# Folding music stand: product brief

**Who needs it and why**
- Pupils, teachers and band players who carry a stand to lessons and rehearsals.
- They want one that goes into the bag with the instrument and suits both sitting and standing.

**What it must do**
- Hold two A4 sheets side by side (420 × 297 mm), or a book 25 mm thick.
- Carry 1.5 kg of music without slipping, yielding or tipping, even with all of it on one side.
- Set the music shelf anywhere from 700 to 950 mm above the floor.
- Lean the music back 20 to 40°, in steps of 15° or finer.
- Lock by finger force, 1 N m at most, without tools.

**Size and mass**
- Packs into our existing carrying sleeve, 410 × 100 × 80 mm inside, with nothing taken off.
- Mass 1.25 kg or less.
- Feet within a 700 mm circle, so that players can sit close together.

**Where it is used**
- Indoors, handled daily with damp hands. Bright metal finish.
- Must not mark wooden floors.

**Volume and cost**
- 30,000 a year.
- Factory cost €9 or less, for a shop price of about €25.

**The maker**
- A sheet-metal and wire-goods works with its own plating line.
- Our thread roller takes no stock thinner than 3.6 mm.
- Final assembly is by hand, with simple jigs.

The designer's answer:

## What the music does to the stand

I design for 20 N of music, a third above the brief. The stand itself should weigh about 11 N, so the floor carries 31 N.

- **One-sided load.** Music on one half sits 110 mm to the side. At 40° lean its centre is also 77 mm behind the column, so it is 134 mm off the axis. The column can turn, so this may point anywhere.
- **Lean.** 20 N × sin 30° = 10 N, taken at the top of the desk, 305 mm from the tilt bolt, gives 3 N m. This also covers music at its true centre at 40°, with the desk's own weight.

## Getting 435 mm of desk into an 80 mm sleeve

| Choice | Option | Result |
|---|---|---|
| Desk | Steel plate, 435 × 219 × 1.2 mm | 0.9 kg; even halved it is 217 mm wide |
| | **Fan of linked strips** | Closes into a narrow bundle |
| Column | Two sections | Shelf reaches 920 mm: too low |
| | **Three sections** | 639 to 1,062 mm |
| Legs | Hinges with a stop at the heel | About 940 N on each stop |
| | **Braces to a sliding runner** | About 124 N in a brace; one lock for three legs |
| Tilt | Plain friction discs | About 3 N m on the nut |
| | **Toothed cheeks** | About 0.75 N m on the nut, side load included |

The two-section column fails on length. Hub and tilt joint add 27 mm to the base tube, so the sleeve allows a 383 mm tube. The runner's stop pin closes the lowest 75 mm of its bore. With 40 mm of overlap, 268 mm of travel remains above a lowest shelf height of 652 mm.

## A tripod locked by one screw

Music 134 mm off the axis must stay inside the triangle of the feet. The feet touch the floor at a radius of 295 mm, which puts the triangle's sides 147 mm from the axis. Over the rubber the circle is about 600 mm.

The worst foot carries about 17 N. At the brace rivet the leg sees 17 × 185 / 30.8 mm³ = 102 MPa, against 235. The 8 × 2 mm brace buckles at about 350 N and carries 124. With its 2.5 mm crank, and 1.55 for bowing, it sees 124 / 16 mm² + 124 × 2.5 × 1.55 / 5.3 mm³ = 98 MPa, against 140.

The braces push the runner up with 6.2 times the floor load, 190 N. Friction alone would need over 600 N of clamping. Instead the screw's point enters a countersunk seat in the tube and holds the runner by shape. A cross pin stops the runner 0.2 mm below that place, so the point finds its seat.

To fold, the runner rises 218 mm and the legs lie beside the tube.

## A column clamped by wire screws

The sections are 12, 9.5 and 7 mm in diameter. Walls of 1.1 mm leave 0.3 mm of play in each slide. A thumb screw presses each inner section against the far wall. At a friction coefficient of 0.15, 100 N holds 30 N at the two contacts, which takes 0.08 N m. Music and stand above the lower screw weigh about 26 N. Off the axis they bend the 7 mm rod with about 3 N m: 3,000 / 33.7 mm³ = 89 MPa, against 355.

The cost aim decides the screw: one piece of wire is both thread and loop handle, and it serves the runner and both slides. The roller's 3.6 mm limit makes an M4 thread slightly large, 3.62 mm on the pitch diameter once plated. The holes are therefore tapped 0.1 mm oversize.

## Teeth for the lean

Thirty-six V teeth give 10° steps. At a mean radius of 6.75 mm, 3 N m makes 444 N along the teeth. Their flanks rise 0.7 mm in 0.79 mm, so without friction 500 N pushes the cheeks apart. Music on one half adds 2.2 N m that pries them open, or 244 N at 9 mm radius. Together that is about 750 N, or 0.75 N m on the nut. One turn of the wing nut lets the 0.7 mm teeth pass.

## A desk that shuts in layers

Each half is a rhombus with 205 mm sides: spine, top strip, side strip and ledge. A two-piece diagonal ties the ledge's end to the spine's head. Music pulls it straight; pushing the knee down folds the half.

With the ledge upright, its end rivet stands over the rivet at the spine's head, and top and side strips swing down about that line. Each link therefore needs its own layer. Four strips of 1.5 mm, 0.7 mm for a wave washer and 3.3 mm for passing rivets make 10 mm, and the spine steps forward by that amount at its foot. Two arms swing up behind the corners of tall sheets.

## Pieces, materials and processes

At 30,000 a year, dies pay for the sheet pieces and castings. S355 stands for cold-rolled HC340LA strip, cold-drawn E235+C tube and S235+C bar, which are about as strong.

| Pieces | Material | Process and what it asks |
|---|---|---|
| Spine, ledges, strips, diagonals, arms | S355 | Progressive dies; rounded corners, shallow cranks instead of spacers |
| Braces | DC01 | Progressive die |
| Base and middle tubes | S355 | Sawn from tube, drilled |
| Top rod | S355 | Sawn from bar, end chamfered and knurled |
| Legs | S235 | Sawn from 8 × 3 mm bar, drilled |
| Hub, runner, collars, lug, bracket | Zinc | Die-cast; 1 to 2° draft, teeth along the pull |
| Thumb screws | C10C | Thread rolled, loop bent |
| Feet | EPDM | Moulded, 0.4 mm tight on the leg |

Metal pieces get 10 µm of nickel before riveting. Rivets, spring pins, washers, wing nut and M5 carriage bolt are bought.

## Order of assembly

1. Pin the hub to the base tube and drive the stop pin. Slide on the runner from above, then press on the lower collar, which would block it.
2. Rivet legs and braces; push on the feet.
3. Press the upper collar on the middle tube and the lug on the top rod. Nest the sections and fit the thumb screws.
4. Rivet the bracket to the spine, then stack and rivet the desk from back to front.
5. Join desk and column with bolt, washer and wing nut.

All this is handwork; whether simple jigs roll the pivot rivets to an even, light grip is to be tried.

## Check against the brief

| Target | Verdict |
|---|---|
| Two A4 sheets; 25 mm book | Met: ledges span 435 mm, shelf 28.8 mm deep inside |
| 1.5 kg, also on one side | Tipping, legs, braces, column and locks hold by calculation at 20 N; the whole desk is to be load-tested |
| Shelf 700 to 950 mm | Met: 639 to 1,062 mm at 30° lean |
| Lean 20 to 40°, steps of 15° | Met: 10° steps, upright to 60° |
| Locks 1 N m or less | Met by calculation: 0.75 N m at the tilt, less elsewhere |
| Sleeve 410 × 100 × 80 mm | Met: 397 mm with the nut's wings upright, about 85 × 65 across |
| Nothing taken off | Met |
| 1.25 kg | Met: about 1.1 kg (column 245 g, legs and braces 275, desk 430, castings 130, rest 35), though I aimed at 1.0 |
| Feet within 700 mm | Met: about 600 mm |
| Damp hands; floors | Not shown yet: nickel to be tested with sweat where slides rub it, black rubber for marks; failing that, a thicker coat or a non-marking grade |
| €9 | Not costed; to be worked out, with both stops, before release; served by the shared wire screw and repeated strips, but no longer by a column without upward stops |

Weak spots, all still open:

- The sections have no upward stop, so they pull apart if drawn too far, and desk and music can then drop on a pupil. Before release the middle tube and the top rod each need a stop that catches with 40 mm still inside, which may change the tube sizes and the way the sections are nested. The model still lacks both stops.
- The screws bear directly on the inner sections. I estimate that the middle tube dents from about 1,350 N, which hard tightening could reach. The tube needs a thicker wall, or the screw a pad that spreads its load; neither is in the model yet.
- The desk is thin against knocks. A strip held at one end starts to yield at about 5 N at the other (355 MPa × 2.8 mm³ / 205 mm). For a ledge I estimate 15 N, still to be tested. The buyer has yet to be asked what knocks it must take; strips and ledges may have to be thicker.

design.py (build123d, millimetres) builds the pieces and their assembly, and ends with product, the parts list, where each made piece names the folder of its shop programs. Its other words: bodies: what moves as one, the first standing still; joins: how the copies of a body hold; joints: a tree, each at 0 in the pose drawn; stops: copies that meet at the end of a range; loops: pins that close a linkage; order: each copy with the way it comes from, and how far; show: about six seconds of the product at work; carries: the load of its use; yearly: how many are made in a year; spec: the ratings, loads, sizes and flows of such a product.

FILE: design.py
"""Folding music stand: braced tripod, telescoping column, toothed tilt joint and fan-folding desk."""
from math import atan2, ceil, cos, degrees, radians, sin, sqrt, tan
from build123d import *


def sind(angle): return sin(radians(angle))
def cosd(angle): return cos(radians(angle))
def tand(angle): return tan(radians(angle))


CRANK_R, DRAFT = 3, 2                       # inside radius of the cranks; draft of the die castings
RIVET, EYE = 2.5, 2.7                       # pivot rivets and their holes
HEAD_D, HEAD_H, CLINCH_R = 5, 1, 0.75       # semi-tubular, with a DIN 6791 pan head
PIN_D, PIN_L, PIN_WALL = 2.5, 16, 0.5       # ISO 8752 spring pins: one holds the hub, one stops the runner and the middle tube

# Column
BASE_D, MIDDLE_D, ROD_D, BASE_L = 12, 9.5, 7, 342
WALL = 1.1                                  # bears the screws' ends, and leaves 0.3 of play in each slide
MIDDLE_L, ROD_L = 295, 250
MIDDLE_UP, ROD_OUT = 208, 164               # from mouth to mouth, and from mouth to lug
COLLAR_H, COLLAR_WALL, COLLAR_EDGE, BOSS_D, COLLAR_THREAD = 12, 2.5, 0.6, 8, 6
COLLAR_TIGHT = 0.02                         # a light press fit (0.06 once plated), which the screw in the tube's hole backs up
SCREW_HOLE, SCREW_DROP = 6, COLLAR_H / 2    # the screw passes the tube's wall even if the collar is 9 degrees out of line

# Thumb screw
SCREW_M, SCREW_PITCH, SHANK, THREAD_L = 4, 0.7, 11.5, 9.5
WIRE = 3.6                                  # the loop is as thick as the wire that the thread is rolled on
TAP_CLASS = "6H + 0.1"                      # oversize taps: on the pitch diameter the plated screw is 3.62, the plated hole 3.65
TIP_D, SEAT_DEPTH = 2.5, 0.6                # ISO 4753 flat point, and its countersunk seat in the base tube at the runner
LOOP_W, LOOP_R, NECK_R, NECK_ANGLE, LOOP_TAIL = 20.5, 5, 4, 60, 0.8
LOOP_BACK = LOOP_W - WIRE - 2 * LOOP_R
LOOP_SIDE = ((LOOP_W - WIRE) / 2 - (NECK_R + LOOP_R) * (1 - cosd(NECK_ANGLE))) / sind(NECK_ANGLE)
LOOP = [(SHANK, NECK_ANGLE, NECK_R), (LOOP_SIDE, -90 - NECK_ANGLE, LOOP_R), (LOOP_BACK, -90 - NECK_ANGLE, LOOP_R),
        (0.2, NECK_ANGLE, NECK_R)]          # feed, bend, radius; the last lays the wire's end along the shank

# Tripod
LEGS, REAR_LEG = 3, 86                      # degrees from +x
LEG_L, LEG_W, LEG_T, LEG_HEEL, LEG_KNEE, LEG_SLOPE = 357, 8, 3, 5, 117, 39
BRACE_L, BRACE_W, BRACE_T = 178, 8, 2
RING_D, RING_H, FORK_W, FORK_ROOT, FORK_R, FORK_PLAY = 19, 12, 9, 11, 1, 0.3
HUB_EYE, RUNNER_EYE = (19.5, -4), (15.5, 0)  # out from the axis, and up from the ring's middle
HUB_BORE, RUNNER_BORE, RUNNER_THREAD = BASE_D + 0.1, BASE_D + 0.3, 2 * SCREW_M
STOP_DROP, STOP_PLAY = 5, 0.2               # a pocket under the runner lands on the pin, and the screw's point lifts it off
FOOT_L, FOOT_W, FOOT_T, FOOT_CORNER, FOOT_R = 20, 12, 8, 3.5, 3
FOOT_SOLE, FOOT_TIGHT, FOOT_LEAD = 3, 0.4, 0.6

# Desk: x across, y up the spine, z toward the player. Outlines are lists of (x, y, corner radius).
DESK_W, SPAN, PIVOT_X, TILT = 435, 205, 7, 30
STRIP_W, STRIP_T = 7.5, 1.5
DIAGONAL_L = SPAN / sqrt(2)
ARM_L, ARM_POSE = 153, (0.6, 1.2)
WAVE_D, WAVE_T, WAVE_GAP = 6, 0.5, 0.7      # a wave washer presses on each arm, and on the links at the spine's head
HEAD_ROOM = 3.3                             # two rivets pass each other as the desk shuts
STEP = WAVE_GAP + 4 * STRIP_T + HEAD_ROOM   # from the spine's face to the ledge's back
CRANK_ANGLE, CRANK_END = 15, 9              # the links are cranked to meet their neighbours
STRIP_CRANK, DIAGONAL_CRANK, BRACE_CRANK = (STEP - 3 * STRIP_T) / 2 - WAVE_GAP, HEAD_ROOM / 2, (LEG_T + BRACE_T) / 2
SPINE_W, SPINE_T, STEP_Y, STEP_ANGLE, TAIL_W, TAIL_Y = 25, 2, 8, 45, 13, -28
SPINE_FOOT = [(TAIL_W / 2, TAIL_Y, 3), (TAIL_W / 2, -19, 5), (SPINE_W / 2, -10, 5)]
LYRE = [(SPINE_W / 2, 11, 1.5), (9, 12.5, 1.5), (5.5, 22.5, 1.5), (11.5, 26.5, 5), (11, 46, 12), (12.5, 53, 1.5), (5, 57, 12)]
LYRE_WINDOW = [(1.5, 27, 2), (8.5, 28.5, 3.5), (8, 46, 10), (8.5, 51.5, 1.2), (1.2, 55, 1.2), (1.5, 50, 1), (3.5, 46.5, 2), (1.5, 43, 2)]
LYRE_DROP = [(0, 10.5, 1), (3.6, 23.5, 2.6), (-3.6, 23.5, 2.6)]
LEDGE_T, LEDGE_R, LEDGE_UP, LEDGE_DOWN = 1.2, 2.7, 6.6, 10
SHELF, SHELF_R, SHELF_GAP = 30, 12, 12
SHELF_IN, LEDGE_END, LEDGE_ROOT = SHELF_GAP / 2 - PIVOT_X, DESK_W / 2 - PIVOT_X, LEDGE_T + LEDGE_R - LEDGE_DOWN
LEDGE_INNER = [(SHELF_IN, LEDGE_ROOT + 1, 1), (-LEDGE_UP, -3, 3), (-LEDGE_UP, LEDGE_UP, LEDGE_UP)]
LEDGE_OUTER = [(LEDGE_END, LEDGE_UP, 5)]

# Tilt joint. Lug and bracket have their origin on the bolt, half way up the teeth, with x to the rear and y up.
CHEEK_R, CHEEK_T, CHEEK_GAP, CHEEK_EDGE = 9.5, 5, 0.5, 1
CHEEK_OUT, CHEEK_ROUND = CHEEK_GAP + CHEEK_T, CHEEK_R - 0.1
LUG_REACH, LUG_TOP = 39, 1                  # the shut desk hangs clear of a folded leg, and the open one leans back to the arm
SOCKET_D, SOCKET_H, SOCKET_TIGHT = 12, 14, 0.1  # pressed on the rod's knurled end
TILT_Y, TILT_Z = -43, 8                     # the bolt's place in the desk
TEETH, TOOTH_H, TEETH_IN, TEETH_OUT = 36, 0.7, 4.5, 9
BOLT_M, BOLT_PITCH, BOLT_L, BOLT_HEAD_D, BOLT_HEAD_H, BOLT_RIM, BOLT_NECK = 5, 0.8, 20, 13, 3, 0.8, 3.5  # DIN 603 M5 x 20
BOLT_HOLE, BOLT_SQUARE, BOLT_CORNER = 5.4, 5.5, 0.5  # the square takes the DIN 603 neck
WASHER_D, WASHER_BORE, WASHER_T = 10, 5.3, 1  # ISO 7089 M5
TAIL_RIVET, TAIL_EYE, TAIL_RIVETS = 3, 3.2, (-14, -23)
WEB_FACE, WEB_T = TILT_Z - STEP + SPINE_T, 5  # the bracket's web lies behind the spine
WEB_BACK, WEB_LOW, WEB_TAIL, WEB_HIGH = WEB_FACE + WEB_T, CHEEK_R + 1, TAIL_Y - TILT_Y, TAIL_RIVETS[0] + 5 - TILT_Y
CHEEK = [(-CHEEK_R, -CHEEK_R, CHEEK_ROUND), (CHEEK_R, -CHEEK_R, CHEEK_ROUND)]
BRACKET_EDGE = [(-CHEEK_R, 4, CHEEK_ROUND), *CHEEK, (CHEEK_R, 7, 12), (WEB_BACK - 1, WEB_TAIL + 3, 0), (WEB_FACE + 1, WEB_TAIL, 0)]

GRIPS = {"Fork rivet": FORK_W, "Leg rivet": LEG_T + BRACE_T, "Head rivet": SPINE_T + WAVE_GAP + 2 * STRIP_T, "Ledge rivet": SPINE_T + LEDGE_T,
         "End rivet": LEDGE_T + 2 * STRIP_T, "Corner rivet": 3 * STRIP_T + WAVE_GAP, "Knee rivet": 2 * STRIP_T}


def rounded(corners):
    """A face from a list of (x, y, corner radius)."""
    with BuildSketch() as shape:
        Polygon(*[c[:2] for c in corners], align=None)
        for x, y, r in corners:
            if r:
                fillet(shape.vertices().sort_by_distance((x, y, 0))[0], r)
    return shape.face() if shape.face().normal_at().Z > 0 else -shape.face()


def mirrored(corners, sx=-1, sy=1):
    return [(sx * x, sy * y, r) for x, y, r in corners]


def raised(corners, dy):
    return [(x, y + dy, r) for x, y, r in corners]


def cranked(start, kink, end, rise, angle, t):
    """Side view of a strip that steps up by rise, beginning at kink."""
    top, shift = kink + rise / tand(angle), t * tand(angle / 2)
    return rounded([(start, 0, 0), (kink, 0, CRANK_R + t), (top, rise, CRANK_R), (end, rise, 0), (end, rise + t, 0),
                    (top - shift, rise + t, CRANK_R + t), (kink - shift, t, CRANK_R), (start, t, 0)])


def link(length, width, t, crank):
    """A round-ended strip along y with an eye at each end, the far one cranked up."""
    with BuildPart() as part:
        with BuildSketch(Plane.YZ):
            add(cranked(-width, length - CRANK_END - crank / tand(CRANK_ANGLE), length + width, crank, CRANK_ANGLE, t))
        extrude(amount=width, both=True)
        with BuildSketch():
            SlotCenterPoint((0, length / 2), (0, length), width)
            with Locations((0, 0), (0, length)):
                Circle(EYE / 2, mode=Mode.SUBTRACT)
        extrude(amount=crank + t, mode=Mode.INTERSECT)
    return part.part


def make_frame_strip():
    return link(SPAN, STRIP_W, STRIP_T, STRIP_CRANK)


def make_diagonal():
    return link(DIAGONAL_L, STRIP_W, STRIP_T, DIAGONAL_CRANK)


def make_brace():
    return link(BRACE_L, BRACE_W, BRACE_T, BRACE_CRANK)


def make_support_arm():
    with BuildPart() as part:
        with BuildSketch():
            SlotCenterPoint((0, ARM_L / 2), (0, ARM_L), STRIP_W)
            Circle(EYE / 2, mode=Mode.SUBTRACT)
        extrude(amount=STRIP_T)
    return part.part


def make_spine():
    """The foot lies on z = 0, and the rest steps back from it."""
    edge, window = SPINE_FOOT + raised(LYRE, SPAN), raised(LYRE_WINDOW, SPAN)
    with BuildPart() as part:
        with BuildSketch(Plane.YZ):
            add(cranked(TAIL_Y, STEP_Y, 2 * SPAN, STEP, STEP_ANGLE, SPINE_T))
        extrude(amount=SPINE_W, both=True)
        with BuildSketch():
            add(rounded(edge + mirrored(edge)[::-1]))
            add([rounded(window), rounded(mirrored(window)), rounded(raised(LYRE_DROP, SPAN))], mode=Mode.SUBTRACT)
            with Locations((0, SPAN / 2)), GridLocations(2 * PIVOT_X, SPAN, 2, 2):
                Circle(EYE / 2, mode=Mode.SUBTRACT)
            with Locations(*[(0, y) for y in TAIL_RIVETS]):
                Circle(TAIL_EYE / 2, mode=Mode.SUBTRACT)
        extrude(amount=STEP + SPINE_T, mode=Mode.INTERSECT)
    return part.part


def make_right_ledge():
    """Origin at the inner rivet; the back lies on z = 0."""
    with BuildPart() as part:
        with BuildSketch(Plane.YZ):
            add(rounded([(LEDGE_UP, 0, 0), (LEDGE_UP, LEDGE_T, 0), (LEDGE_T - LEDGE_DOWN, LEDGE_T, LEDGE_R),
                         (LEDGE_T - LEDGE_DOWN, SHELF, 0), (-LEDGE_DOWN, SHELF, 0), (-LEDGE_DOWN, 0, LEDGE_R + LEDGE_T)]))
        extrude(amount=LEDGE_END, both=True)
        with BuildSketch():
            add(rounded([(SHELF_IN, -LEDGE_DOWN, 0), *LEDGE_INNER, *LEDGE_OUTER, (LEDGE_END, -LEDGE_DOWN, 0)]))
            with Locations((0, 0), (SPAN, 0)):
                Circle(EYE / 2, mode=Mode.SUBTRACT)
        extrude(amount=SHELF, mode=Mode.INTERSECT)
        fillet(part.edges().filter_by(Axis.Y).group_by(Axis.Z)[-1], SHELF_R)
    return part.part


def make_left_ledge():
    return make_right_ledge().mirror(Plane.YZ)


def teeth():
    """A ring of V teeth that point down, without flats; they grow in width and height with the radius."""
    with BuildPart() as tooth:
        for r in (TEETH_IN, TEETH_OUT):
            w, h = r * tand(180 / TEETH), TOOTH_H / 2 * r / TEETH_OUT
            with BuildSketch(Plane.YZ.offset(r)):
                Polygon((0, -h), (w, h), (w, CHEEK_GAP), (-w, CHEEK_GAP), (-w, h), align=None)
        loft(ruled=True)
    return [place * tooth.part for place in PolarLocations(0, TEETH)]


SOCKET = Plane((LUG_REACH, -CHEEK_R, CHEEK_GAP), x_dir=(1, 0, 0), z_dir=(0, 1, 0))


def lug_body():
    with BuildPart() as part:
        with BuildSketch(Plane.XY.offset(CHEEK_GAP)) as side:
            Circle(CHEEK_R)
            Rectangle(LUG_REACH, CHEEK_R, align=(Align.MIN, Align.MAX))
            Rectangle(LUG_REACH, LUG_TOP, align=Align.MIN)
            fillet(side.vertices().sort_by_distance((CHEEK_R, LUG_TOP, 0))[0], 3)
        extrude(amount=CHEEK_T, taper=DRAFT)
        fillet(part.edges().group_by(Axis.Z)[-1].filter_by(lambda e: e.center().X < LUG_REACH - 1), CHEEK_EDGE)
        with BuildSketch(SOCKET.rotated((90, 0, 0))):
            add(rounded([(0, 0, 0), (SOCKET_D / 2, 0, 0), (SOCKET_D / 2, SOCKET_H, 2 * CHEEK_EDGE), (0, SOCKET_H, 0)]))
        revolve(axis=Axis(SOCKET.origin, SOCKET.z_dir))
        add(teeth())
        Hole(BOLT_HOLE / 2)
    return part.part


def make_lug():
    with BuildPart() as part:
        add(lug_body())
        with Locations(SOCKET):
            Hole((ROD_D - SOCKET_TIGHT) / 2)
    return part.part


def make_bracket():
    """The web widens from the cheek to the spine's tail, and is cut back behind to pass the lug's arm."""
    parting = Plane.XY.offset(-CHEEK_GAP)
    with BuildPart() as part:
        with BuildSketch(parting):
            add(rounded([(WEB_FACE - 1, WEB_LOW, 0), (WEB_FACE + WEB_T / 2, WEB_LOW, 0), (WEB_BACK, WEB_TAIL + 1, 3),
                         (WEB_BACK, WEB_HIGH + 1, 0), (WEB_FACE - 1, WEB_HIGH + 1, 0)]))
        extrude(amount=TAIL_W, both=True, taper=DRAFT / 2)
        with BuildSketch(Plane.YZ.offset(WEB_FACE)):
            right = CHEEK_GAP + TAIL_W / 2
            add(rounded([(WEB_LOW, -CHEEK_OUT, 0), (WEB_HIGH - 0.2, -CHEEK_OUT, 3), (WEB_HIGH, -CHEEK_GAP, 0),
                         (WEB_HIGH - 0.2, right, 3), (WEB_TAIL + 1, right, 3), (WEB_LOW, CHEEK_GAP, 0)]))
            with Locations(*[(y - TILT_Y, CHEEK_GAP) for y in TAIL_RIVETS]):
                Circle(TAIL_EYE / 2, mode=Mode.SUBTRACT)
        extrude(amount=WEB_T, mode=Mode.INTERSECT)
        with BuildSketch(parting):
            add(rounded(BRACKET_EDGE))
        extrude(amount=-CHEEK_T, taper=DRAFT)
        add([Rot(0, 0, 180 / TEETH) * Rot(180, 0, 0) * tooth for tooth in teeth()])
        with BuildSketch(parting):
            RectangleRounded(BOLT_SQUARE, BOLT_SQUARE, BOLT_CORNER)
        extrude(amount=-CHEEK_T, taper=-DRAFT, mode=Mode.SUBTRACT)
    return part.part


def make_carriage_bolt():
    with BuildPart() as part:
        with BuildSketch(Plane.XZ):
            with BuildLine():
                Polyline((0, BOLT_HEAD_H), (0, -BOLT_L), (BOLT_M / 2, -BOLT_L), (BOLT_M / 2, 0), (BOLT_HEAD_D / 2, 0), (BOLT_HEAD_D / 2, BOLT_RIM))
                TangentArc((0, BOLT_HEAD_H), (BOLT_HEAD_D / 2, BOLT_RIM), tangent=(1, 0))
            make_face()
        revolve(axis=Axis.Z)
        with BuildSketch():
            RectangleRounded(BOLT_M, BOLT_M, BOLT_CORNER)
        extrude(amount=-BOLT_NECK)
    return part.part


def tube(d, length):
    """Origin at the mouth; the screw's hole is on +x."""
    with BuildPart() as part:
        with BuildSketch():
            Circle(d / 2)
            Circle(d / 2 - WALL, mode=Mode.SUBTRACT)
        extrude(amount=-length)
        with Locations(Plane.YZ.offset(d / 2)), Locations((0, -SCREW_DROP)):
            Hole(SCREW_HOLE / 2, d / 2)
    return part.part


def make_base_tube():
    with BuildPart() as part:
        add(tube(BASE_D, BASE_L))
        with Locations(Plane.YZ.offset(BASE_D / 2)):
            with Locations((0, RUNNER_Z - BASE_TOP)):
                CounterSinkHole(TIP_D / 2, TIP_D / 2 + SEAT_DEPTH, BASE_D / 2, 90)
            with Locations(*[(0, z - BASE_TOP) for z in PIN_Z]):
                Hole(PIN_D / 2)
    return part.part


def make_middle_tube():
    return tube(MIDDLE_D, MIDDLE_L)


def make_top_rod():
    with BuildPart() as part:
        with BuildSketch():
            Circle(ROD_D / 2)
        extrude(amount=-ROD_L)
        chamfer(part.edges().group_by(Axis.Z)[-1], COLLAR_EDGE)
    return part.part


def boss(reach):
    """The boss for a thumb screw, along x."""
    with BuildPart() as part:
        with BuildSketch(Plane.YZ):
            Circle(BOSS_D / 2)
        extrude(amount=reach)
        fillet(part.edges().sort_by(Axis.X)[-1], COLLAR_EDGE)
    return part.part


def collar_body(d):
    """Origin on the screw's axis."""
    with BuildPart() as part:
        with BuildSketch():
            Circle(d / 2 + COLLAR_WALL)
        extrude(amount=COLLAR_H / 2, both=True, taper=DRAFT)
        fillet(part.faces().filter_by(Axis.Z).edges(), COLLAR_EDGE)
        add(boss(d / 2 + COLLAR_THREAD))
    return part.part


def bored_and_tapped(body, bore):
    with BuildPart() as part:
        add(body)
        Hole(bore / 2)
        with BuildSketch(Plane.YZ):
            Circle(SCREW_M / 2)
        extrude(amount=RING_D, mode=Mode.SUBTRACT)
    return part.part


def make_lower_collar():
    return bored_and_tapped(collar_body(BASE_D), BASE_D - COLLAR_TIGHT)


def make_upper_collar():
    return bored_and_tapped(collar_body(MIDDLE_D), MIDDLE_D - COLLAR_TIGHT)


def make_thumb_screw():
    """Tip at the origin, shank along x."""
    with BuildPart() as part:
        with BuildLine() as path:
            at, heading = Vector(0, 0), Vector(1, 0)
            for feed, angle, radius in LOOP:
                bend = JernArc(Line(at, at + heading * feed) @ 1, heading, radius, angle)
                at, heading = bend @ 1, bend % 1
            Line(at, at + heading * LOOP_TAIL)
        with BuildSketch(Plane.YZ):
            Circle(WIRE / 2)
        sweep(path=path.line)
        chamfer(part.faces().filter_by(GeomType.PLANE).edges(), (WIRE - TIP_D) / 2)
        with BuildSketch():
            Polygon((0, 0), (THREAD_L, 0), (THREAD_L, SCREW_M / 2), ((SCREW_M - TIP_D) / 2, SCREW_M / 2), (0, TIP_D / 2), align=None)
        revolve(axis=Axis.X)
    return part.part


def spider(link_t, eye):
    """A ring with three forks, none on +x; it is parted at the height of the eyes."""
    reach, drop = eye
    with BuildPart() as side:
        with BuildSketch(Plane.XZ):
            Rectangle(FORK_ROOT, RING_H, align=(Align.MIN, Align.CENTER))
            SlotCenterPoint(((FORK_ROOT + reach) / 2, drop / 2), eye, RING_H)
        extrude(amount=RING_D / 2 + 1, both=True)
    with BuildPart() as sides, PolarLocations(0, LEGS, 180 / LEGS):
        add(side.part)
    with BuildPart() as part:
        with BuildSketch(Plane.XY.offset(drop)) as plan:
            Circle(RING_D / 2)
            with PolarLocations(0, LEGS, 180 / LEGS):
                Rectangle(reach + RING_H, FORK_W, align=(Align.MIN, Align.CENTER))
            fillet(plan.vertices().filter_by(lambda v: v.center().length < reach), FORK_R)
            with PolarLocations(FORK_ROOT, LEGS, 180 / LEGS):
                RectangleRounded(2 * reach, link_t + FORK_PLAY, FORK_R / 2, align=(Align.MIN, Align.CENTER), mode=Mode.SUBTRACT)
        extrude(amount=RING_H, both=True, taper=DRAFT)
        add(sides.part, mode=Mode.INTERSECT)
    return part.part


def fork_eyes(eye):
    return [place * Pos(0, 0, eye[1]) * Rot(90, 0, 0) for place in PolarLocations(eye[0], LEGS, 180 / LEGS)]


def make_hub():
    with BuildPart() as part:
        add(spider(LEG_T, HUB_EYE))
        Hole(HUB_BORE / 2)
        with Locations(*fork_eyes(HUB_EYE)):
            Cylinder(EYE / 2, FORK_W, mode=Mode.SUBTRACT)
        with Locations(Plane.YZ):
            Hole(PIN_D / 2)
    return part.part


def runner_body():
    with BuildPart() as pocket:
        with BuildSketch(Plane.XY.offset(PIN_D / 2 + STOP_PLAY - STOP_DROP)):
            RectangleRounded(PIN_L + 0.8, PIN_D + 1, FORK_R)
        extrude(amount=-RING_H / 2, taper=-DRAFT)
        fillet(pocket.edges().group_by(Axis.Z)[-1], FORK_R / 2)
    with BuildPart() as part:
        add([spider(BRACE_T, RUNNER_EYE), boss(RUNNER_BORE / 2 + RUNNER_THREAD)])
        add(pocket.part, mode=Mode.SUBTRACT)
    return part.part


def make_runner():
    with BuildPart() as part:
        add(bored_and_tapped(runner_body(), RUNNER_BORE))
        with Locations(*fork_eyes(RUNNER_EYE)):
            Cylinder(EYE / 2, FORK_W, mode=Mode.SUBTRACT)
    return part.part


def make_leg():
    with BuildPart() as part:
        with BuildSketch():
            with Locations((-LEG_HEEL, 0)):
                Rectangle(LEG_HEEL + LEG_L, LEG_W, align=(Align.MIN, Align.CENTER))
            with Locations((0, 0), (LEG_KNEE, 0)):
                Circle(EYE / 2, mode=Mode.SUBTRACT)
        extrude(amount=LEG_T / 2, both=True)
    return part.part


def make_foot():
    """Origin on the pocket's floor, mouth toward +z."""
    with BuildPart() as part:
        with BuildSketch(Plane.XY.offset(-FOOT_SOLE)):
            RectangleRounded(FOOT_T, FOOT_W, FOOT_CORNER)
        extrude(amount=FOOT_L)
        fillet(part.edges().group_by(Axis.Z)[0], FOOT_R)
        with BuildSketch():
            Rectangle(LEG_T - FOOT_TIGHT, LEG_W - FOOT_TIGHT)
        extrude(amount=FOOT_L, mode=Mode.SUBTRACT)
        chamfer(part.faces().sort_by(Axis.Z)[-1].inner_wires()[0].edges(), FOOT_LEAD)
    return part.part


def make_rivet(d, grip):
    """A round-head rivet as set."""
    r, h = 1.75 * d / 2, 0.6 * d
    with BuildPart() as part:
        with BuildSketch(Plane.XZ):
            with BuildLine():
                TangentArc((0, h), (r, 0), tangent=(1, 0))
                Polyline((r, 0), (d / 2, 0), (d / 2, -grip), (r, -grip))
                TangentArc((0, -grip - h), (r, -grip), tangent=(1, 0))
                Line((0, -grip - h), (0, h))
            make_face()
        revolve(axis=Axis.Z)
    return part.part


def make_pivot_rivet(grip):
    """Only the hollow end is rolled over, so the shank does not swell and the links turn on it."""
    r, hollow = RIVET / 2, RIVET / 3
    with BuildPart() as part:
        with BuildSketch(Plane.XZ):
            add(rounded([(0, HEAD_H, 0), (HEAD_D / 2, HEAD_H, 0.9 * HEAD_H), (HEAD_D / 2, 0, 0), (r, 0, 0), (r, -grip, 0),
                         (r + 1, -grip, 0), (r + 1, -grip - CLINCH_R, 0.6), (hollow, -grip - CLINCH_R, CLINCH_R), (hollow, 0.5 - grip, 0), (0, 1 - grip, 0)]))
        revolve(axis=Axis.Z)
    return part.part


def make_spring_pin():
    return make_washer(PIN_D, PIN_D - 2 * PIN_WALL, PIN_L)  # drawn without its slot

def make_washer(d=WASHER_D, bore=WASHER_BORE, t=WASHER_T):
    with BuildPart() as part:
        with BuildSketch():
            Circle(d / 2)
            Circle(bore / 2, mode=Mode.SUBTRACT)
        extrude(amount=t)
    return part.part

def make_wave_washer():
    return make_washer(WAVE_D, EYE, WAVE_T)  # drawn flat


def make_wing_nut():
    with BuildPart() as part:               # DIN 315 M5
        Cone(5, 4, 6.5, align=(Align.CENTER, Align.CENTER, Align.MIN))
        with BuildSketch(Plane.XZ):
            add(rounded([(3, 2.3, 0), (6, 2.3, 0), (13.4, 11.5, 2), (8.5, 13.4, 2), (3, 6.5, 0)]))
            mirror(about=Plane.YZ)
        extrude(amount=1, both=True)
        Hole(BOLT_M / 2)
    return part.part


# Places in the tripod: each leg's plane has x outward and y up
LEG_Z = (LEG_L + FOOT_SOLE - FOOT_R) * sind(LEG_SLOPE) + (FOOT_W / 2 - FOOT_R) * cosd(LEG_SLOPE) + FOOT_R
HUB_Z = LEG_Z - HUB_EYE[1]
KNEE = (HUB_EYE[0] + LEG_KNEE * cosd(LEG_SLOPE), LEG_Z - LEG_KNEE * sind(LEG_SLOPE))
RUNNER_Z = KNEE[1] + sqrt(BRACE_L ** 2 - (KNEE[0] - RUNNER_EYE[0]) ** 2)
BRACE_LEAN = degrees(atan2(KNEE[0] - RUNNER_EYE[0], RUNNER_Z - KNEE[1]))
planes = [Rot(0, 0, REAR_LEG + 360 / LEGS * k) * Rot(90, 0, 0) for k in range(LEGS)]
legs = [plane * Pos(HUB_EYE[0], LEG_Z) * Rot(0, 0, -LEG_SLOPE) for plane in planes]

# Places in the column
BASE_TOP = HUB_Z - RING_H / 2 + BASE_L
MIDDLE_TOP = BASE_TOP + MIDDLE_UP
BOLT_Z = MIDDLE_TOP + ROD_OUT + CHEEK_R
PIN_Z = (HUB_Z, RUNNER_Z - STOP_DROP)
MIDDLE_OUT = MIDDLE_TOP - MIDDLE_L - PIN_Z[1] - PIN_D / 2  # down on the pin, the loops of the two screws stay 8 apart
hub, stop, runner, base_top, middle_top = [Pos(0, 0, z) * Rot(0, 0, REAR_LEG - 180 / LEGS) for z in (*PIN_Z, RUNNER_Z, BASE_TOP, MIDDLE_TOP)]
collars = [top * Pos(0, 0, -SCREW_DROP) for top in (base_top, middle_top)]
screws = [runner * Pos(BASE_D / 2 - SEAT_DEPTH, 0, 0), collars[0] * Pos(MIDDLE_D / 2, 0, 0), collars[1] * Pos(ROD_D / 2, 0, 0)]
lug = Plane((-CHEEK_GAP, -LUG_REACH, BOLT_Z), x_dir=(0, 1, 0), z_dir=(1, 0, 0)).location
bracket = lug * Rot(0, 0, -TILT)

# Places in the desk, right half first
desk = Pos(0, -LUG_REACH, BOLT_Z) * Rot(90 - TILT, 0, 0) * Pos(0, -TILT_Y, -TILT_Z)
SIDES, FLIP = (1, -1), Rot(0, 180, 0)


def on_desk(side, across, up, z, angle=0):
    """A place in one half's rhombus; across and up run from 0 to 1."""
    return desk * Pos(side * (PIVOT_X + across * SPAN), up * SPAN, z) * Rot(0, 0, side * angle)


if __name__ == "__main__":
    rivet = {name: make_pivot_rivet(grip) for name, grip in GRIPS.items()}
    leg, brace, foot, pin, wave_washer = make_leg(), make_brace(), make_foot(), make_spring_pin(), make_wave_washer()
    thumb_screw, strip, diagonal, arm = make_thumb_screw(), make_frame_strip(), make_diagonal(), make_support_arm()
    bracket_rivet = make_rivet(TAIL_RIVET, SPINE_T + WEB_T)
    assembly = Compound(children=[
        base_top * make_base_tube(),  # Base tube-1
        collars[0] * make_lower_collar(),  # Lower collar-1
        middle_top * make_middle_tube(),  # Middle tube-1
        collars[1] * make_upper_collar(),  # Upper collar-1
        Pos(0, 0, BOLT_Z - CHEEK_R + SOCKET_H) * make_top_rod(),  # Top rod-1
        *[s * Rot(90, 0, 0) * thumb_screw for s in screws],  # Thumb screw
        hub * make_hub(),  # Hub-1
        runner * make_runner(),  # Runner-1
        *[p * Pos(-PIN_L / 2, 0, 0) * Rot(0, 90, 0) * pin for p in (hub, stop)],  # Spring pin
        *[p * leg for p in legs],  # Leg
        *[p * Pos(LEG_L, 0, 0) * Rot(0, -90, 0) * foot for p in legs],  # Foot
        *[p * Pos(*KNEE, -LEG_T / 2 - BRACE_T) * Rot(0, 0, BRACE_LEAN) * brace for p in planes],  # Brace
        *[p * Pos(*eye, -FORK_W / 2) * FLIP * rivet["Fork rivet"] for eye in ((HUB_EYE[0], LEG_Z), (RUNNER_EYE[0], RUNNER_Z)) for p in planes],  # Fork rivet
        *[p * Pos(LEG_KNEE, 0, -LEG_T / 2 - BRACE_T) * FLIP * rivet["Leg rivet"] for p in legs],  # Leg rivet
        lug * make_lug(),  # Lug-1
        bracket * make_bracket(),  # Bracket-1
        bracket * Pos(0, 0, -CHEEK_OUT) * FLIP * make_carriage_bolt(),  # Carriage bolt-1
        lug * Pos(0, 0, CHEEK_OUT) * make_washer(),  # Washer-1
        lug * Pos(0, 0, CHEEK_OUT + WASHER_T) * make_wing_nut(),  # Wing nut-1
        desk * Pos(0, 0, STEP) * FLIP * make_spine(),  # Spine-1
        *[desk * Pos(0, y, STEP) * bracket_rivet for y in TAIL_RIVETS],  # Bracket rivet
        on_desk(1, 0, 0, STEP) * make_right_ledge(),  # Right ledge-1
        on_desk(-1, 0, 0, STEP) * make_left_ledge(),  # Left ledge-1
        *[on_desk(s, 0, 1, WAVE_GAP, -90) * strip for s in SIDES],  # Frame strip
        *[on_desk(s, 1, 0, STEP) * FLIP * strip for s in SIDES],  # Frame strip
        *[on_desk(s, 0, 1, WAVE_GAP + STRIP_T, -135) * diagonal for s in SIDES],  # Diagonal
        *[on_desk(s, 1, 0, STEP - STRIP_T, 45) * FLIP * diagonal for s in SIDES],  # Diagonal
        *[on_desk(s, 1, 1, WAVE_GAP + STRIP_CRANK + STRIP_T, 180 - a) * arm for s, a in zip(SIDES, ARM_POSE)],  # Support arm
        *[on_desk(s, 1, 1, WAVE_GAP + STRIP_CRANK + 2 * STRIP_T) * wave_washer for s in SIDES],  # Wave washer
        *[on_desk(s, 0, 1, 0) * wave_washer for s in SIDES],  # Wave washer
        *[on_desk(s, 0, 1, WAVE_GAP + 2 * STRIP_T) * rivet["Head rivet"] for s in SIDES],  # Head rivet
        *[on_desk(s, 0, 0, STEP + LEDGE_T) * rivet["Ledge rivet"] for s in SIDES],  # Ledge rivet
        *[on_desk(s, 1, 0, STEP + LEDGE_T) * rivet["End rivet"] for s in SIDES],  # End rivet
        *[on_desk(s, 1, 1, STEP - STRIP_CRANK) * rivet["Corner rivet"] for s in SIDES],  # Corner rivet
        *[on_desk(s, 0.5, 0.5, STEP - STRIP_T - DIAGONAL_CRANK) * rivet["Knee rivet"] for s in SIDES],  # Knee rivet
    ])


def way(place, direction=(0, 0, 1)):
    return list((place * Pos(direction)).position - place.position)


def pivot(place, direction=(0, 0, 1)):
    return {"at": list(place.position), "axis": way(place, direction)}


def hinge(name, on, place, sense=1, **more):
    return {"name": name, "type": "hinge", "on": on, "moves": name, **pivot(place, (0, 0, sense))} | more


def put(copies, direction, travel=20):
    return {"put": copies.split(", "), "from": direction, "travel": travel}


def each(piece, count):
    return [f"{piece}-{n + 1}" for n in range(count)]


def both(joint, value):
    return {f"{side} {joint}": value for side in ("right", "left")}


def thread(male, start, end, d=SCREW_M, pitch=SCREW_PITCH):
    return [{"male": male, "d": d, "pitch": pitch, "from": start, "to": end}]


# The six fittings are zinc die castings
MADE = {"structural steel S355": ["Spine", "Right ledge", "Left ledge", "Frame strip", "Diagonal", "Support arm", "Base tube", "Middle tube", "Top rod"],
        "steel DC01": ["Brace"], "mild steel S235": ["Leg"], "cold-heading steel C10C": ["Thumb screw"],
        "zinc": ["Hub", "Runner", "Lower collar", "Upper collar", "Lug", "Bracket"]}
BOUGHT = {"Washer": "ISO7089 M5", "Wing nut": "DIN315 M5", "Wave washer": "DIN137 M2.5", "Carriage bolt": "DIN 603 carriage bolt M5x20",
          "Spring pin": f"ISO 8752 spring pin {PIN_D}x{PIN_L}", "Bracket rivet": f"RIVET {TAIL_RIVET}x{SPINE_T + WEB_T}"}
# Pivot rivets come in four lengths, and each is rolled over to a light grip on its stack
BOUGHT |= {name: f"semi-tubular rivet {RIVET}x{ceil(grip + 1.2)}, rolled to a grip of {grip:g}" for name, grip in GRIPS.items()}
PLATED = {"finish": "nickel"}
pieces = {name: {"folder": name.lower().replace(" ", "_"), "material": material, **PLATED} for material in MADE for name in MADE[material]}
pieces |= {name: {"bought": part, **PLATED} for name, part in BOUGHT.items()}
for name in GRIPS:
    pieces[name]["set"] = True
pieces["Foot"] = {"folder": "foot", "material": "rubber EPDM", "finish": "black rubber"}
for name, bore, length in (("Lower collar", BASE_D, COLLAR_THREAD), ("Upper collar", MIDDLE_D, COLLAR_THREAD), ("Runner", RUNNER_BORE, RUNNER_THREAD)):
    pieces[name]["threads"] = thread(False, [bore / 2, 0, 0], [bore / 2 + length, 0, 0])
pieces["Thumb screw"]["threads"] = thread(True, [0, 0, 0], [THREAD_L, 0, 0])
pieces["Carriage bolt"]["threads"] = thread(True, [0, 0, -BOLT_L], [0, 0, -BOLT_NECK - 0.5], BOLT_M, BOLT_PITCH)

UP, DOWN, RIGHT, LEFT, FRONT, BACK = [0, 0, 1], [0, 0, -1], [1, 0, 0], [-1, 0, 0], way(desk), way(desk * FLIP)
FORK_RIVETS = each("Fork rivet", 2 * LEGS)
bodies = {"base": ["Base tube-1", "Lower collar-1", "Hub-1", *each("Spring pin", 2), *FORK_RIVETS[:LEGS]],
          "runner": ["Runner-1", *FORK_RIVETS[LEGS:]],
          "middle": ["Middle tube-1", "Upper collar-1"],
          "top": ["Top rod-1", "Lug-1", "Washer-1"],
          "desk": ["Spine-1", "Bracket-1", "Carriage bolt-1", "Wave washer-3", "Wave washer-4", *each("Bracket rivet", 2), *each("Head rivet", 2), *each("Ledge rivet", 2)],
          "wing nut": ["Wing nut-1"]}
joins = [[*pair, "press"] for pair in (("Lower collar-1", "Base tube-1"), ("Upper collar-1", "Middle tube-1"), ("Lug-1", "Top rod-1"), ("Spring pin-1", "Hub-1"),
                                       *[(pin, "Base tube-1") for pin in each("Spring pin", 2)], *zip(each("Foot", LEGS), each("Leg", LEGS)))]

# Column: the sections have no upward stop and pull apart. Half a turn frees one.
# Tilt: one turn of the nut lets the cheeks part by a tooth's height; the desk then turns in steps of 10 degrees.
RUNNER_LOCK, PARTED = ["Thumb screw-1", "Base tube-1"], TOOTH_H + 0.05
joints = [{"name": "runner", "type": "slide", "on": "base", "moves": "runner", **pivot(runner), "holds_by": RUNNER_LOCK},
          {"name": "lower section", "type": "turn-slide", "on": "base", "moves": "middle", **pivot(base_top), "comes_out": True,
           "range": {"slide": [-MIDDLE_OUT, MIDDLE_L - MIDDLE_UP]}, "after": {"lower screw": 180}, "holds_by": ["Thumb screw-2", "Middle tube-1"]},
          {"name": "upper section", "type": "turn-slide", "on": "middle", "moves": "top", **pivot(middle_top), "comes_out": True,
           "range": {"slide": [-ROD_OUT, ROD_L - SOCKET_H - ROD_OUT]}, "after": {"upper screw": 180}, "holds_by": ["Thumb screw-3", "Top rod-1"]},
          {"name": "tilt", "type": "turn-slide", "on": "top", "moves": "desk", **pivot(lug * FLIP), "holds_by": ["Bracket-1", "Lug-1"],
           "range": {"slide": [0, BOLT_PITCH], "turn": [-216, 38]}, "after": {"wing nut": 360, "tilt.slide": PARTED}},
          {"name": "wing nut", "type": "screw", "on": "desk", "moves": "wing nut", **pivot(lug),
           "pitch": BOLT_PITCH, "range": [0, 12 * 360], "comes_out": True}]
LEG_OPEN, LEG_SHUT = -0.25, 127.8
stops = [{"joint": "lower section.slide", "at": -MIDDLE_OUT, "between": ["Middle tube-1", "Spring pin-2"]},
         {"joint": "upper section.slide", "at": -ROD_OUT, "between": ["Lug-1", "Upper collar-1"]},
         {"joint": "leg 1", "at": LEG_OPEN, "between": ["Runner-1", "Spring pin-2"]},
         {"joint": "leg 1", "at": LEG_SHUT, "between": ["Leg-1", "Runner-1"]}]
loops = []
for n, (name, on) in enumerate((("runner screw", "runner"), ("lower screw", "base"), ("upper screw", "middle"))):
    bodies[name] = [f"Thumb screw-{n + 1}"]
    joints.append({"name": name, "type": "screw", "on": on, "moves": name, **pivot(screws[n], RIGHT),
                   "pitch": SCREW_PITCH, "range": [0, 13 * 360], "comes_out": True})

# Tripod: open, the runner is down on its pin and the screw's point sits in its seat, and one turn draws it out; folded, it holds by friction.
# The hand slides the runner, which moves all three legs; their range is given at one leg
FOLD = {"range": [LEG_OPEN, LEG_SHUT], "after": {"runner screw": 360}, "lifted": True, "holds_by": RUNNER_LOCK}
for n, (plane, place) in enumerate(zip(planes, legs), 1):
    bodies |= {f"leg {n}": [f"Leg-{n}", f"Foot-{n}", f"Leg rivet-{n}"], f"brace {n}": [f"Brace-{n}"]}
    joints += [hinge(f"leg {n}", "base", place, **(FOLD if n == 1 else {})), hinge(f"brace {n}", f"leg {n}", plane * Pos(*KNEE))]
    loops.append({"between": [f"brace {n}", "runner"], **pivot(plane * Pos(RUNNER_EYE[0], RUNNER_Z))})

# Desk: a knee bent to 180 stands its ledge upright, with the end rivet over the head rivet, about which the frame strips then swing down.
for n, (s, side) in enumerate(zip(SIDES, ("right", "left")), 1):
    ledge, top, outer, upper, lower, support = (f"{side} {b}" for b in ("ledge", "top strip", "side strip", "upper diagonal", "lower diagonal", "arm"))
    bodies |= {ledge: [f"{side.title()} ledge-1", f"End rivet-{n}"], top: [f"Frame strip-{n}"], outer: [f"Frame strip-{n + 2}", f"Corner rivet-{n}", f"Wave washer-{n}"],
               upper: [f"Diagonal-{n}", f"Knee rivet-{n}"], lower: [f"Diagonal-{n + 2}"], support: [f"Support arm-{n}"]}
    head, knee, corner = on_desk(s, 0, 1, STRIP_T), on_desk(s, 0.5, 0.5, STEP / 2), on_desk(s, 1, 1, STEP / 2)
    joints += [hinge(ledge, "desk", on_desk(s, 0, 0, STEP), s), hinge(outer, top, corner, s), hinge(upper, "desk", head, s),
               hinge(f"{side} knee", upper, knee, s, moves=lower, range=[-150, 207], holds_by=[f"Knee rivet-{n}", f"Diagonal-{n + 2}"]),
               hinge(top, "desk", head, s, range=[-85, 142], after={f"{side} knee": 180}, holds_by=[f"Wave washer-{n + 2}", f"Frame strip-{n}"]),
               hinge(support, outer, corner, s, range=[-36, 306], holds_by=[f"Wave washer-{n}", f"Support arm-{n}"])]
    loops += [{"between": [b, ledge], **pivot(on_desk(s, 1, 0, STEP))} for b in (outer, lower)]

stand = [put("Base tube-1", UP), put("Hub-1", DOWN), put("Spring pin-1, Spring pin-2", way(hub, RIGHT)), put("Runner-1", UP, BASE_L), put("Lower collar-1", UP)]
for n, (p, along) in enumerate(zip(planes, legs), 1):
    stand += [put(f"Leg-{n}", way(p, RIGHT), 30), put(f"Fork rivet-{n}", way(p, DOWN)), put(f"Brace-{n}", way(p, RIGHT), 30),
              put(f"Leg rivet-{n}", way(p, DOWN)), put(f"Fork rivet-{n + LEGS}", way(p, DOWN)), put(f"Foot-{n}", way(along, RIGHT), 30)]
stand += [{"group": "middle section", "steps": [put("Middle tube-1", UP), put("Upper collar-1", UP)]}, put("@middle section", UP, MIDDLE_L),
          {"group": "top section", "steps": [put("Top rod-1", UP), put("Lug-1", UP)]}, put("@top section", UP, ROD_L),
          put(", ".join(each("Thumb screw", 3)), way(runner, RIGHT))]
fan = [put("Spine-1", FRONT), put("Bracket-1", BACK), put("Bracket rivet-1, Bracket rivet-2", FRONT)]
fan += [put(f"{piece}-{n}, {piece}-{n + 1}", FRONT) for piece, n in (
    ("Wave washer", 3), ("Frame strip", 1), ("Diagonal", 1), ("Head rivet", 1), ("Diagonal", 3), ("Knee rivet", 1), ("Support arm", 1),
    ("Wave washer", 1), ("Frame strip", 3), ("Corner rivet", 1))]
fan += [put("Right ledge-1, Left ledge-1", FRONT), put("Ledge rivet-1, Ledge rivet-2, End rivet-1, End rivet-2", FRONT, 40)]

# Packed, the desk is swivelled to the side away from the screws and hangs along the column, with one leg between its shelves.
UNLOCKED = {"upper screw": 180, "lower screw": 180, "runner screw": 360, "wing nut": 360}
LOCKED = dict.fromkeys(UNLOCKED, 0)
FOLDED = {"leg 1": LEG_SHUT - 0.1, "upper section.turn": REAR_LEG + 360 / LEGS - 270}
PACKED = {"tilt.turn": -180 - TILT, "upper section.slide": -ROD_OUT, "lower section.slide": -MIDDLE_OUT}
MUSIC = 20                                  # newtons

product = {
    "name": "Folding music stand", "yearly": 30000,
    "pieces": pieces, "bodies": bodies, "joins": joins, "joints": joints, "stops": stops, "loops": loops,
    "order": [*stand, {"group": "desk", "steps": fan}, put("@desk", LEFT, 30), put("Carriage bolt-1", LEFT), put("Washer-1", RIGHT), put("Wing nut-1", RIGHT)],
    "show": [{"move": both("arm", 150), "seconds": 0.4},
             {"move": both("arm", 0) | UNLOCKED, "seconds": 0.4},
             {"move": both("knee", 180) | {"tilt.slide": PARTED}, "seconds": 0.6},
             {"move": both("top strip", -84) | FOLDED, "seconds": 0.7},
             {"move": PACKED, "seconds": 0.8},
             {"move": LOCKED | {"runner screw": 360 * SEAT_DEPTH / SCREW_PITCH, "tilt.slide": 0}, "seconds": 0.4},
             {"move": UNLOCKED | {"tilt.slide": PARTED}, "seconds": 0.4},
             {"move": dict.fromkeys(PACKED, 0), "seconds": 0.8},
             {"move": both("top strip", 90) | dict.fromkeys(FOLDED, 0) | {"tilt.slide": 0}, "seconds": 0.7},
             {"move": both("knee", 0) | LOCKED, "seconds": 0.7}],
    "carries": [{"on": ["Right ledge-1", "Left ledge-1"], "newtons": MUSIC}],
    "spec": {"grams": 1000,
             "loads": [{"joint": "tilt.turn", "newtons": MUSIC * sind(TILT)},  # the music leans on the whole desk; here on the spine's tip
                       {"on": "Right ledge-1", "newtons": MUSIC, "way": DOWN, "at": list(on_desk(1, 0.5, 0, STEP + LEDGE_T).position)}]},  # a shut book
}
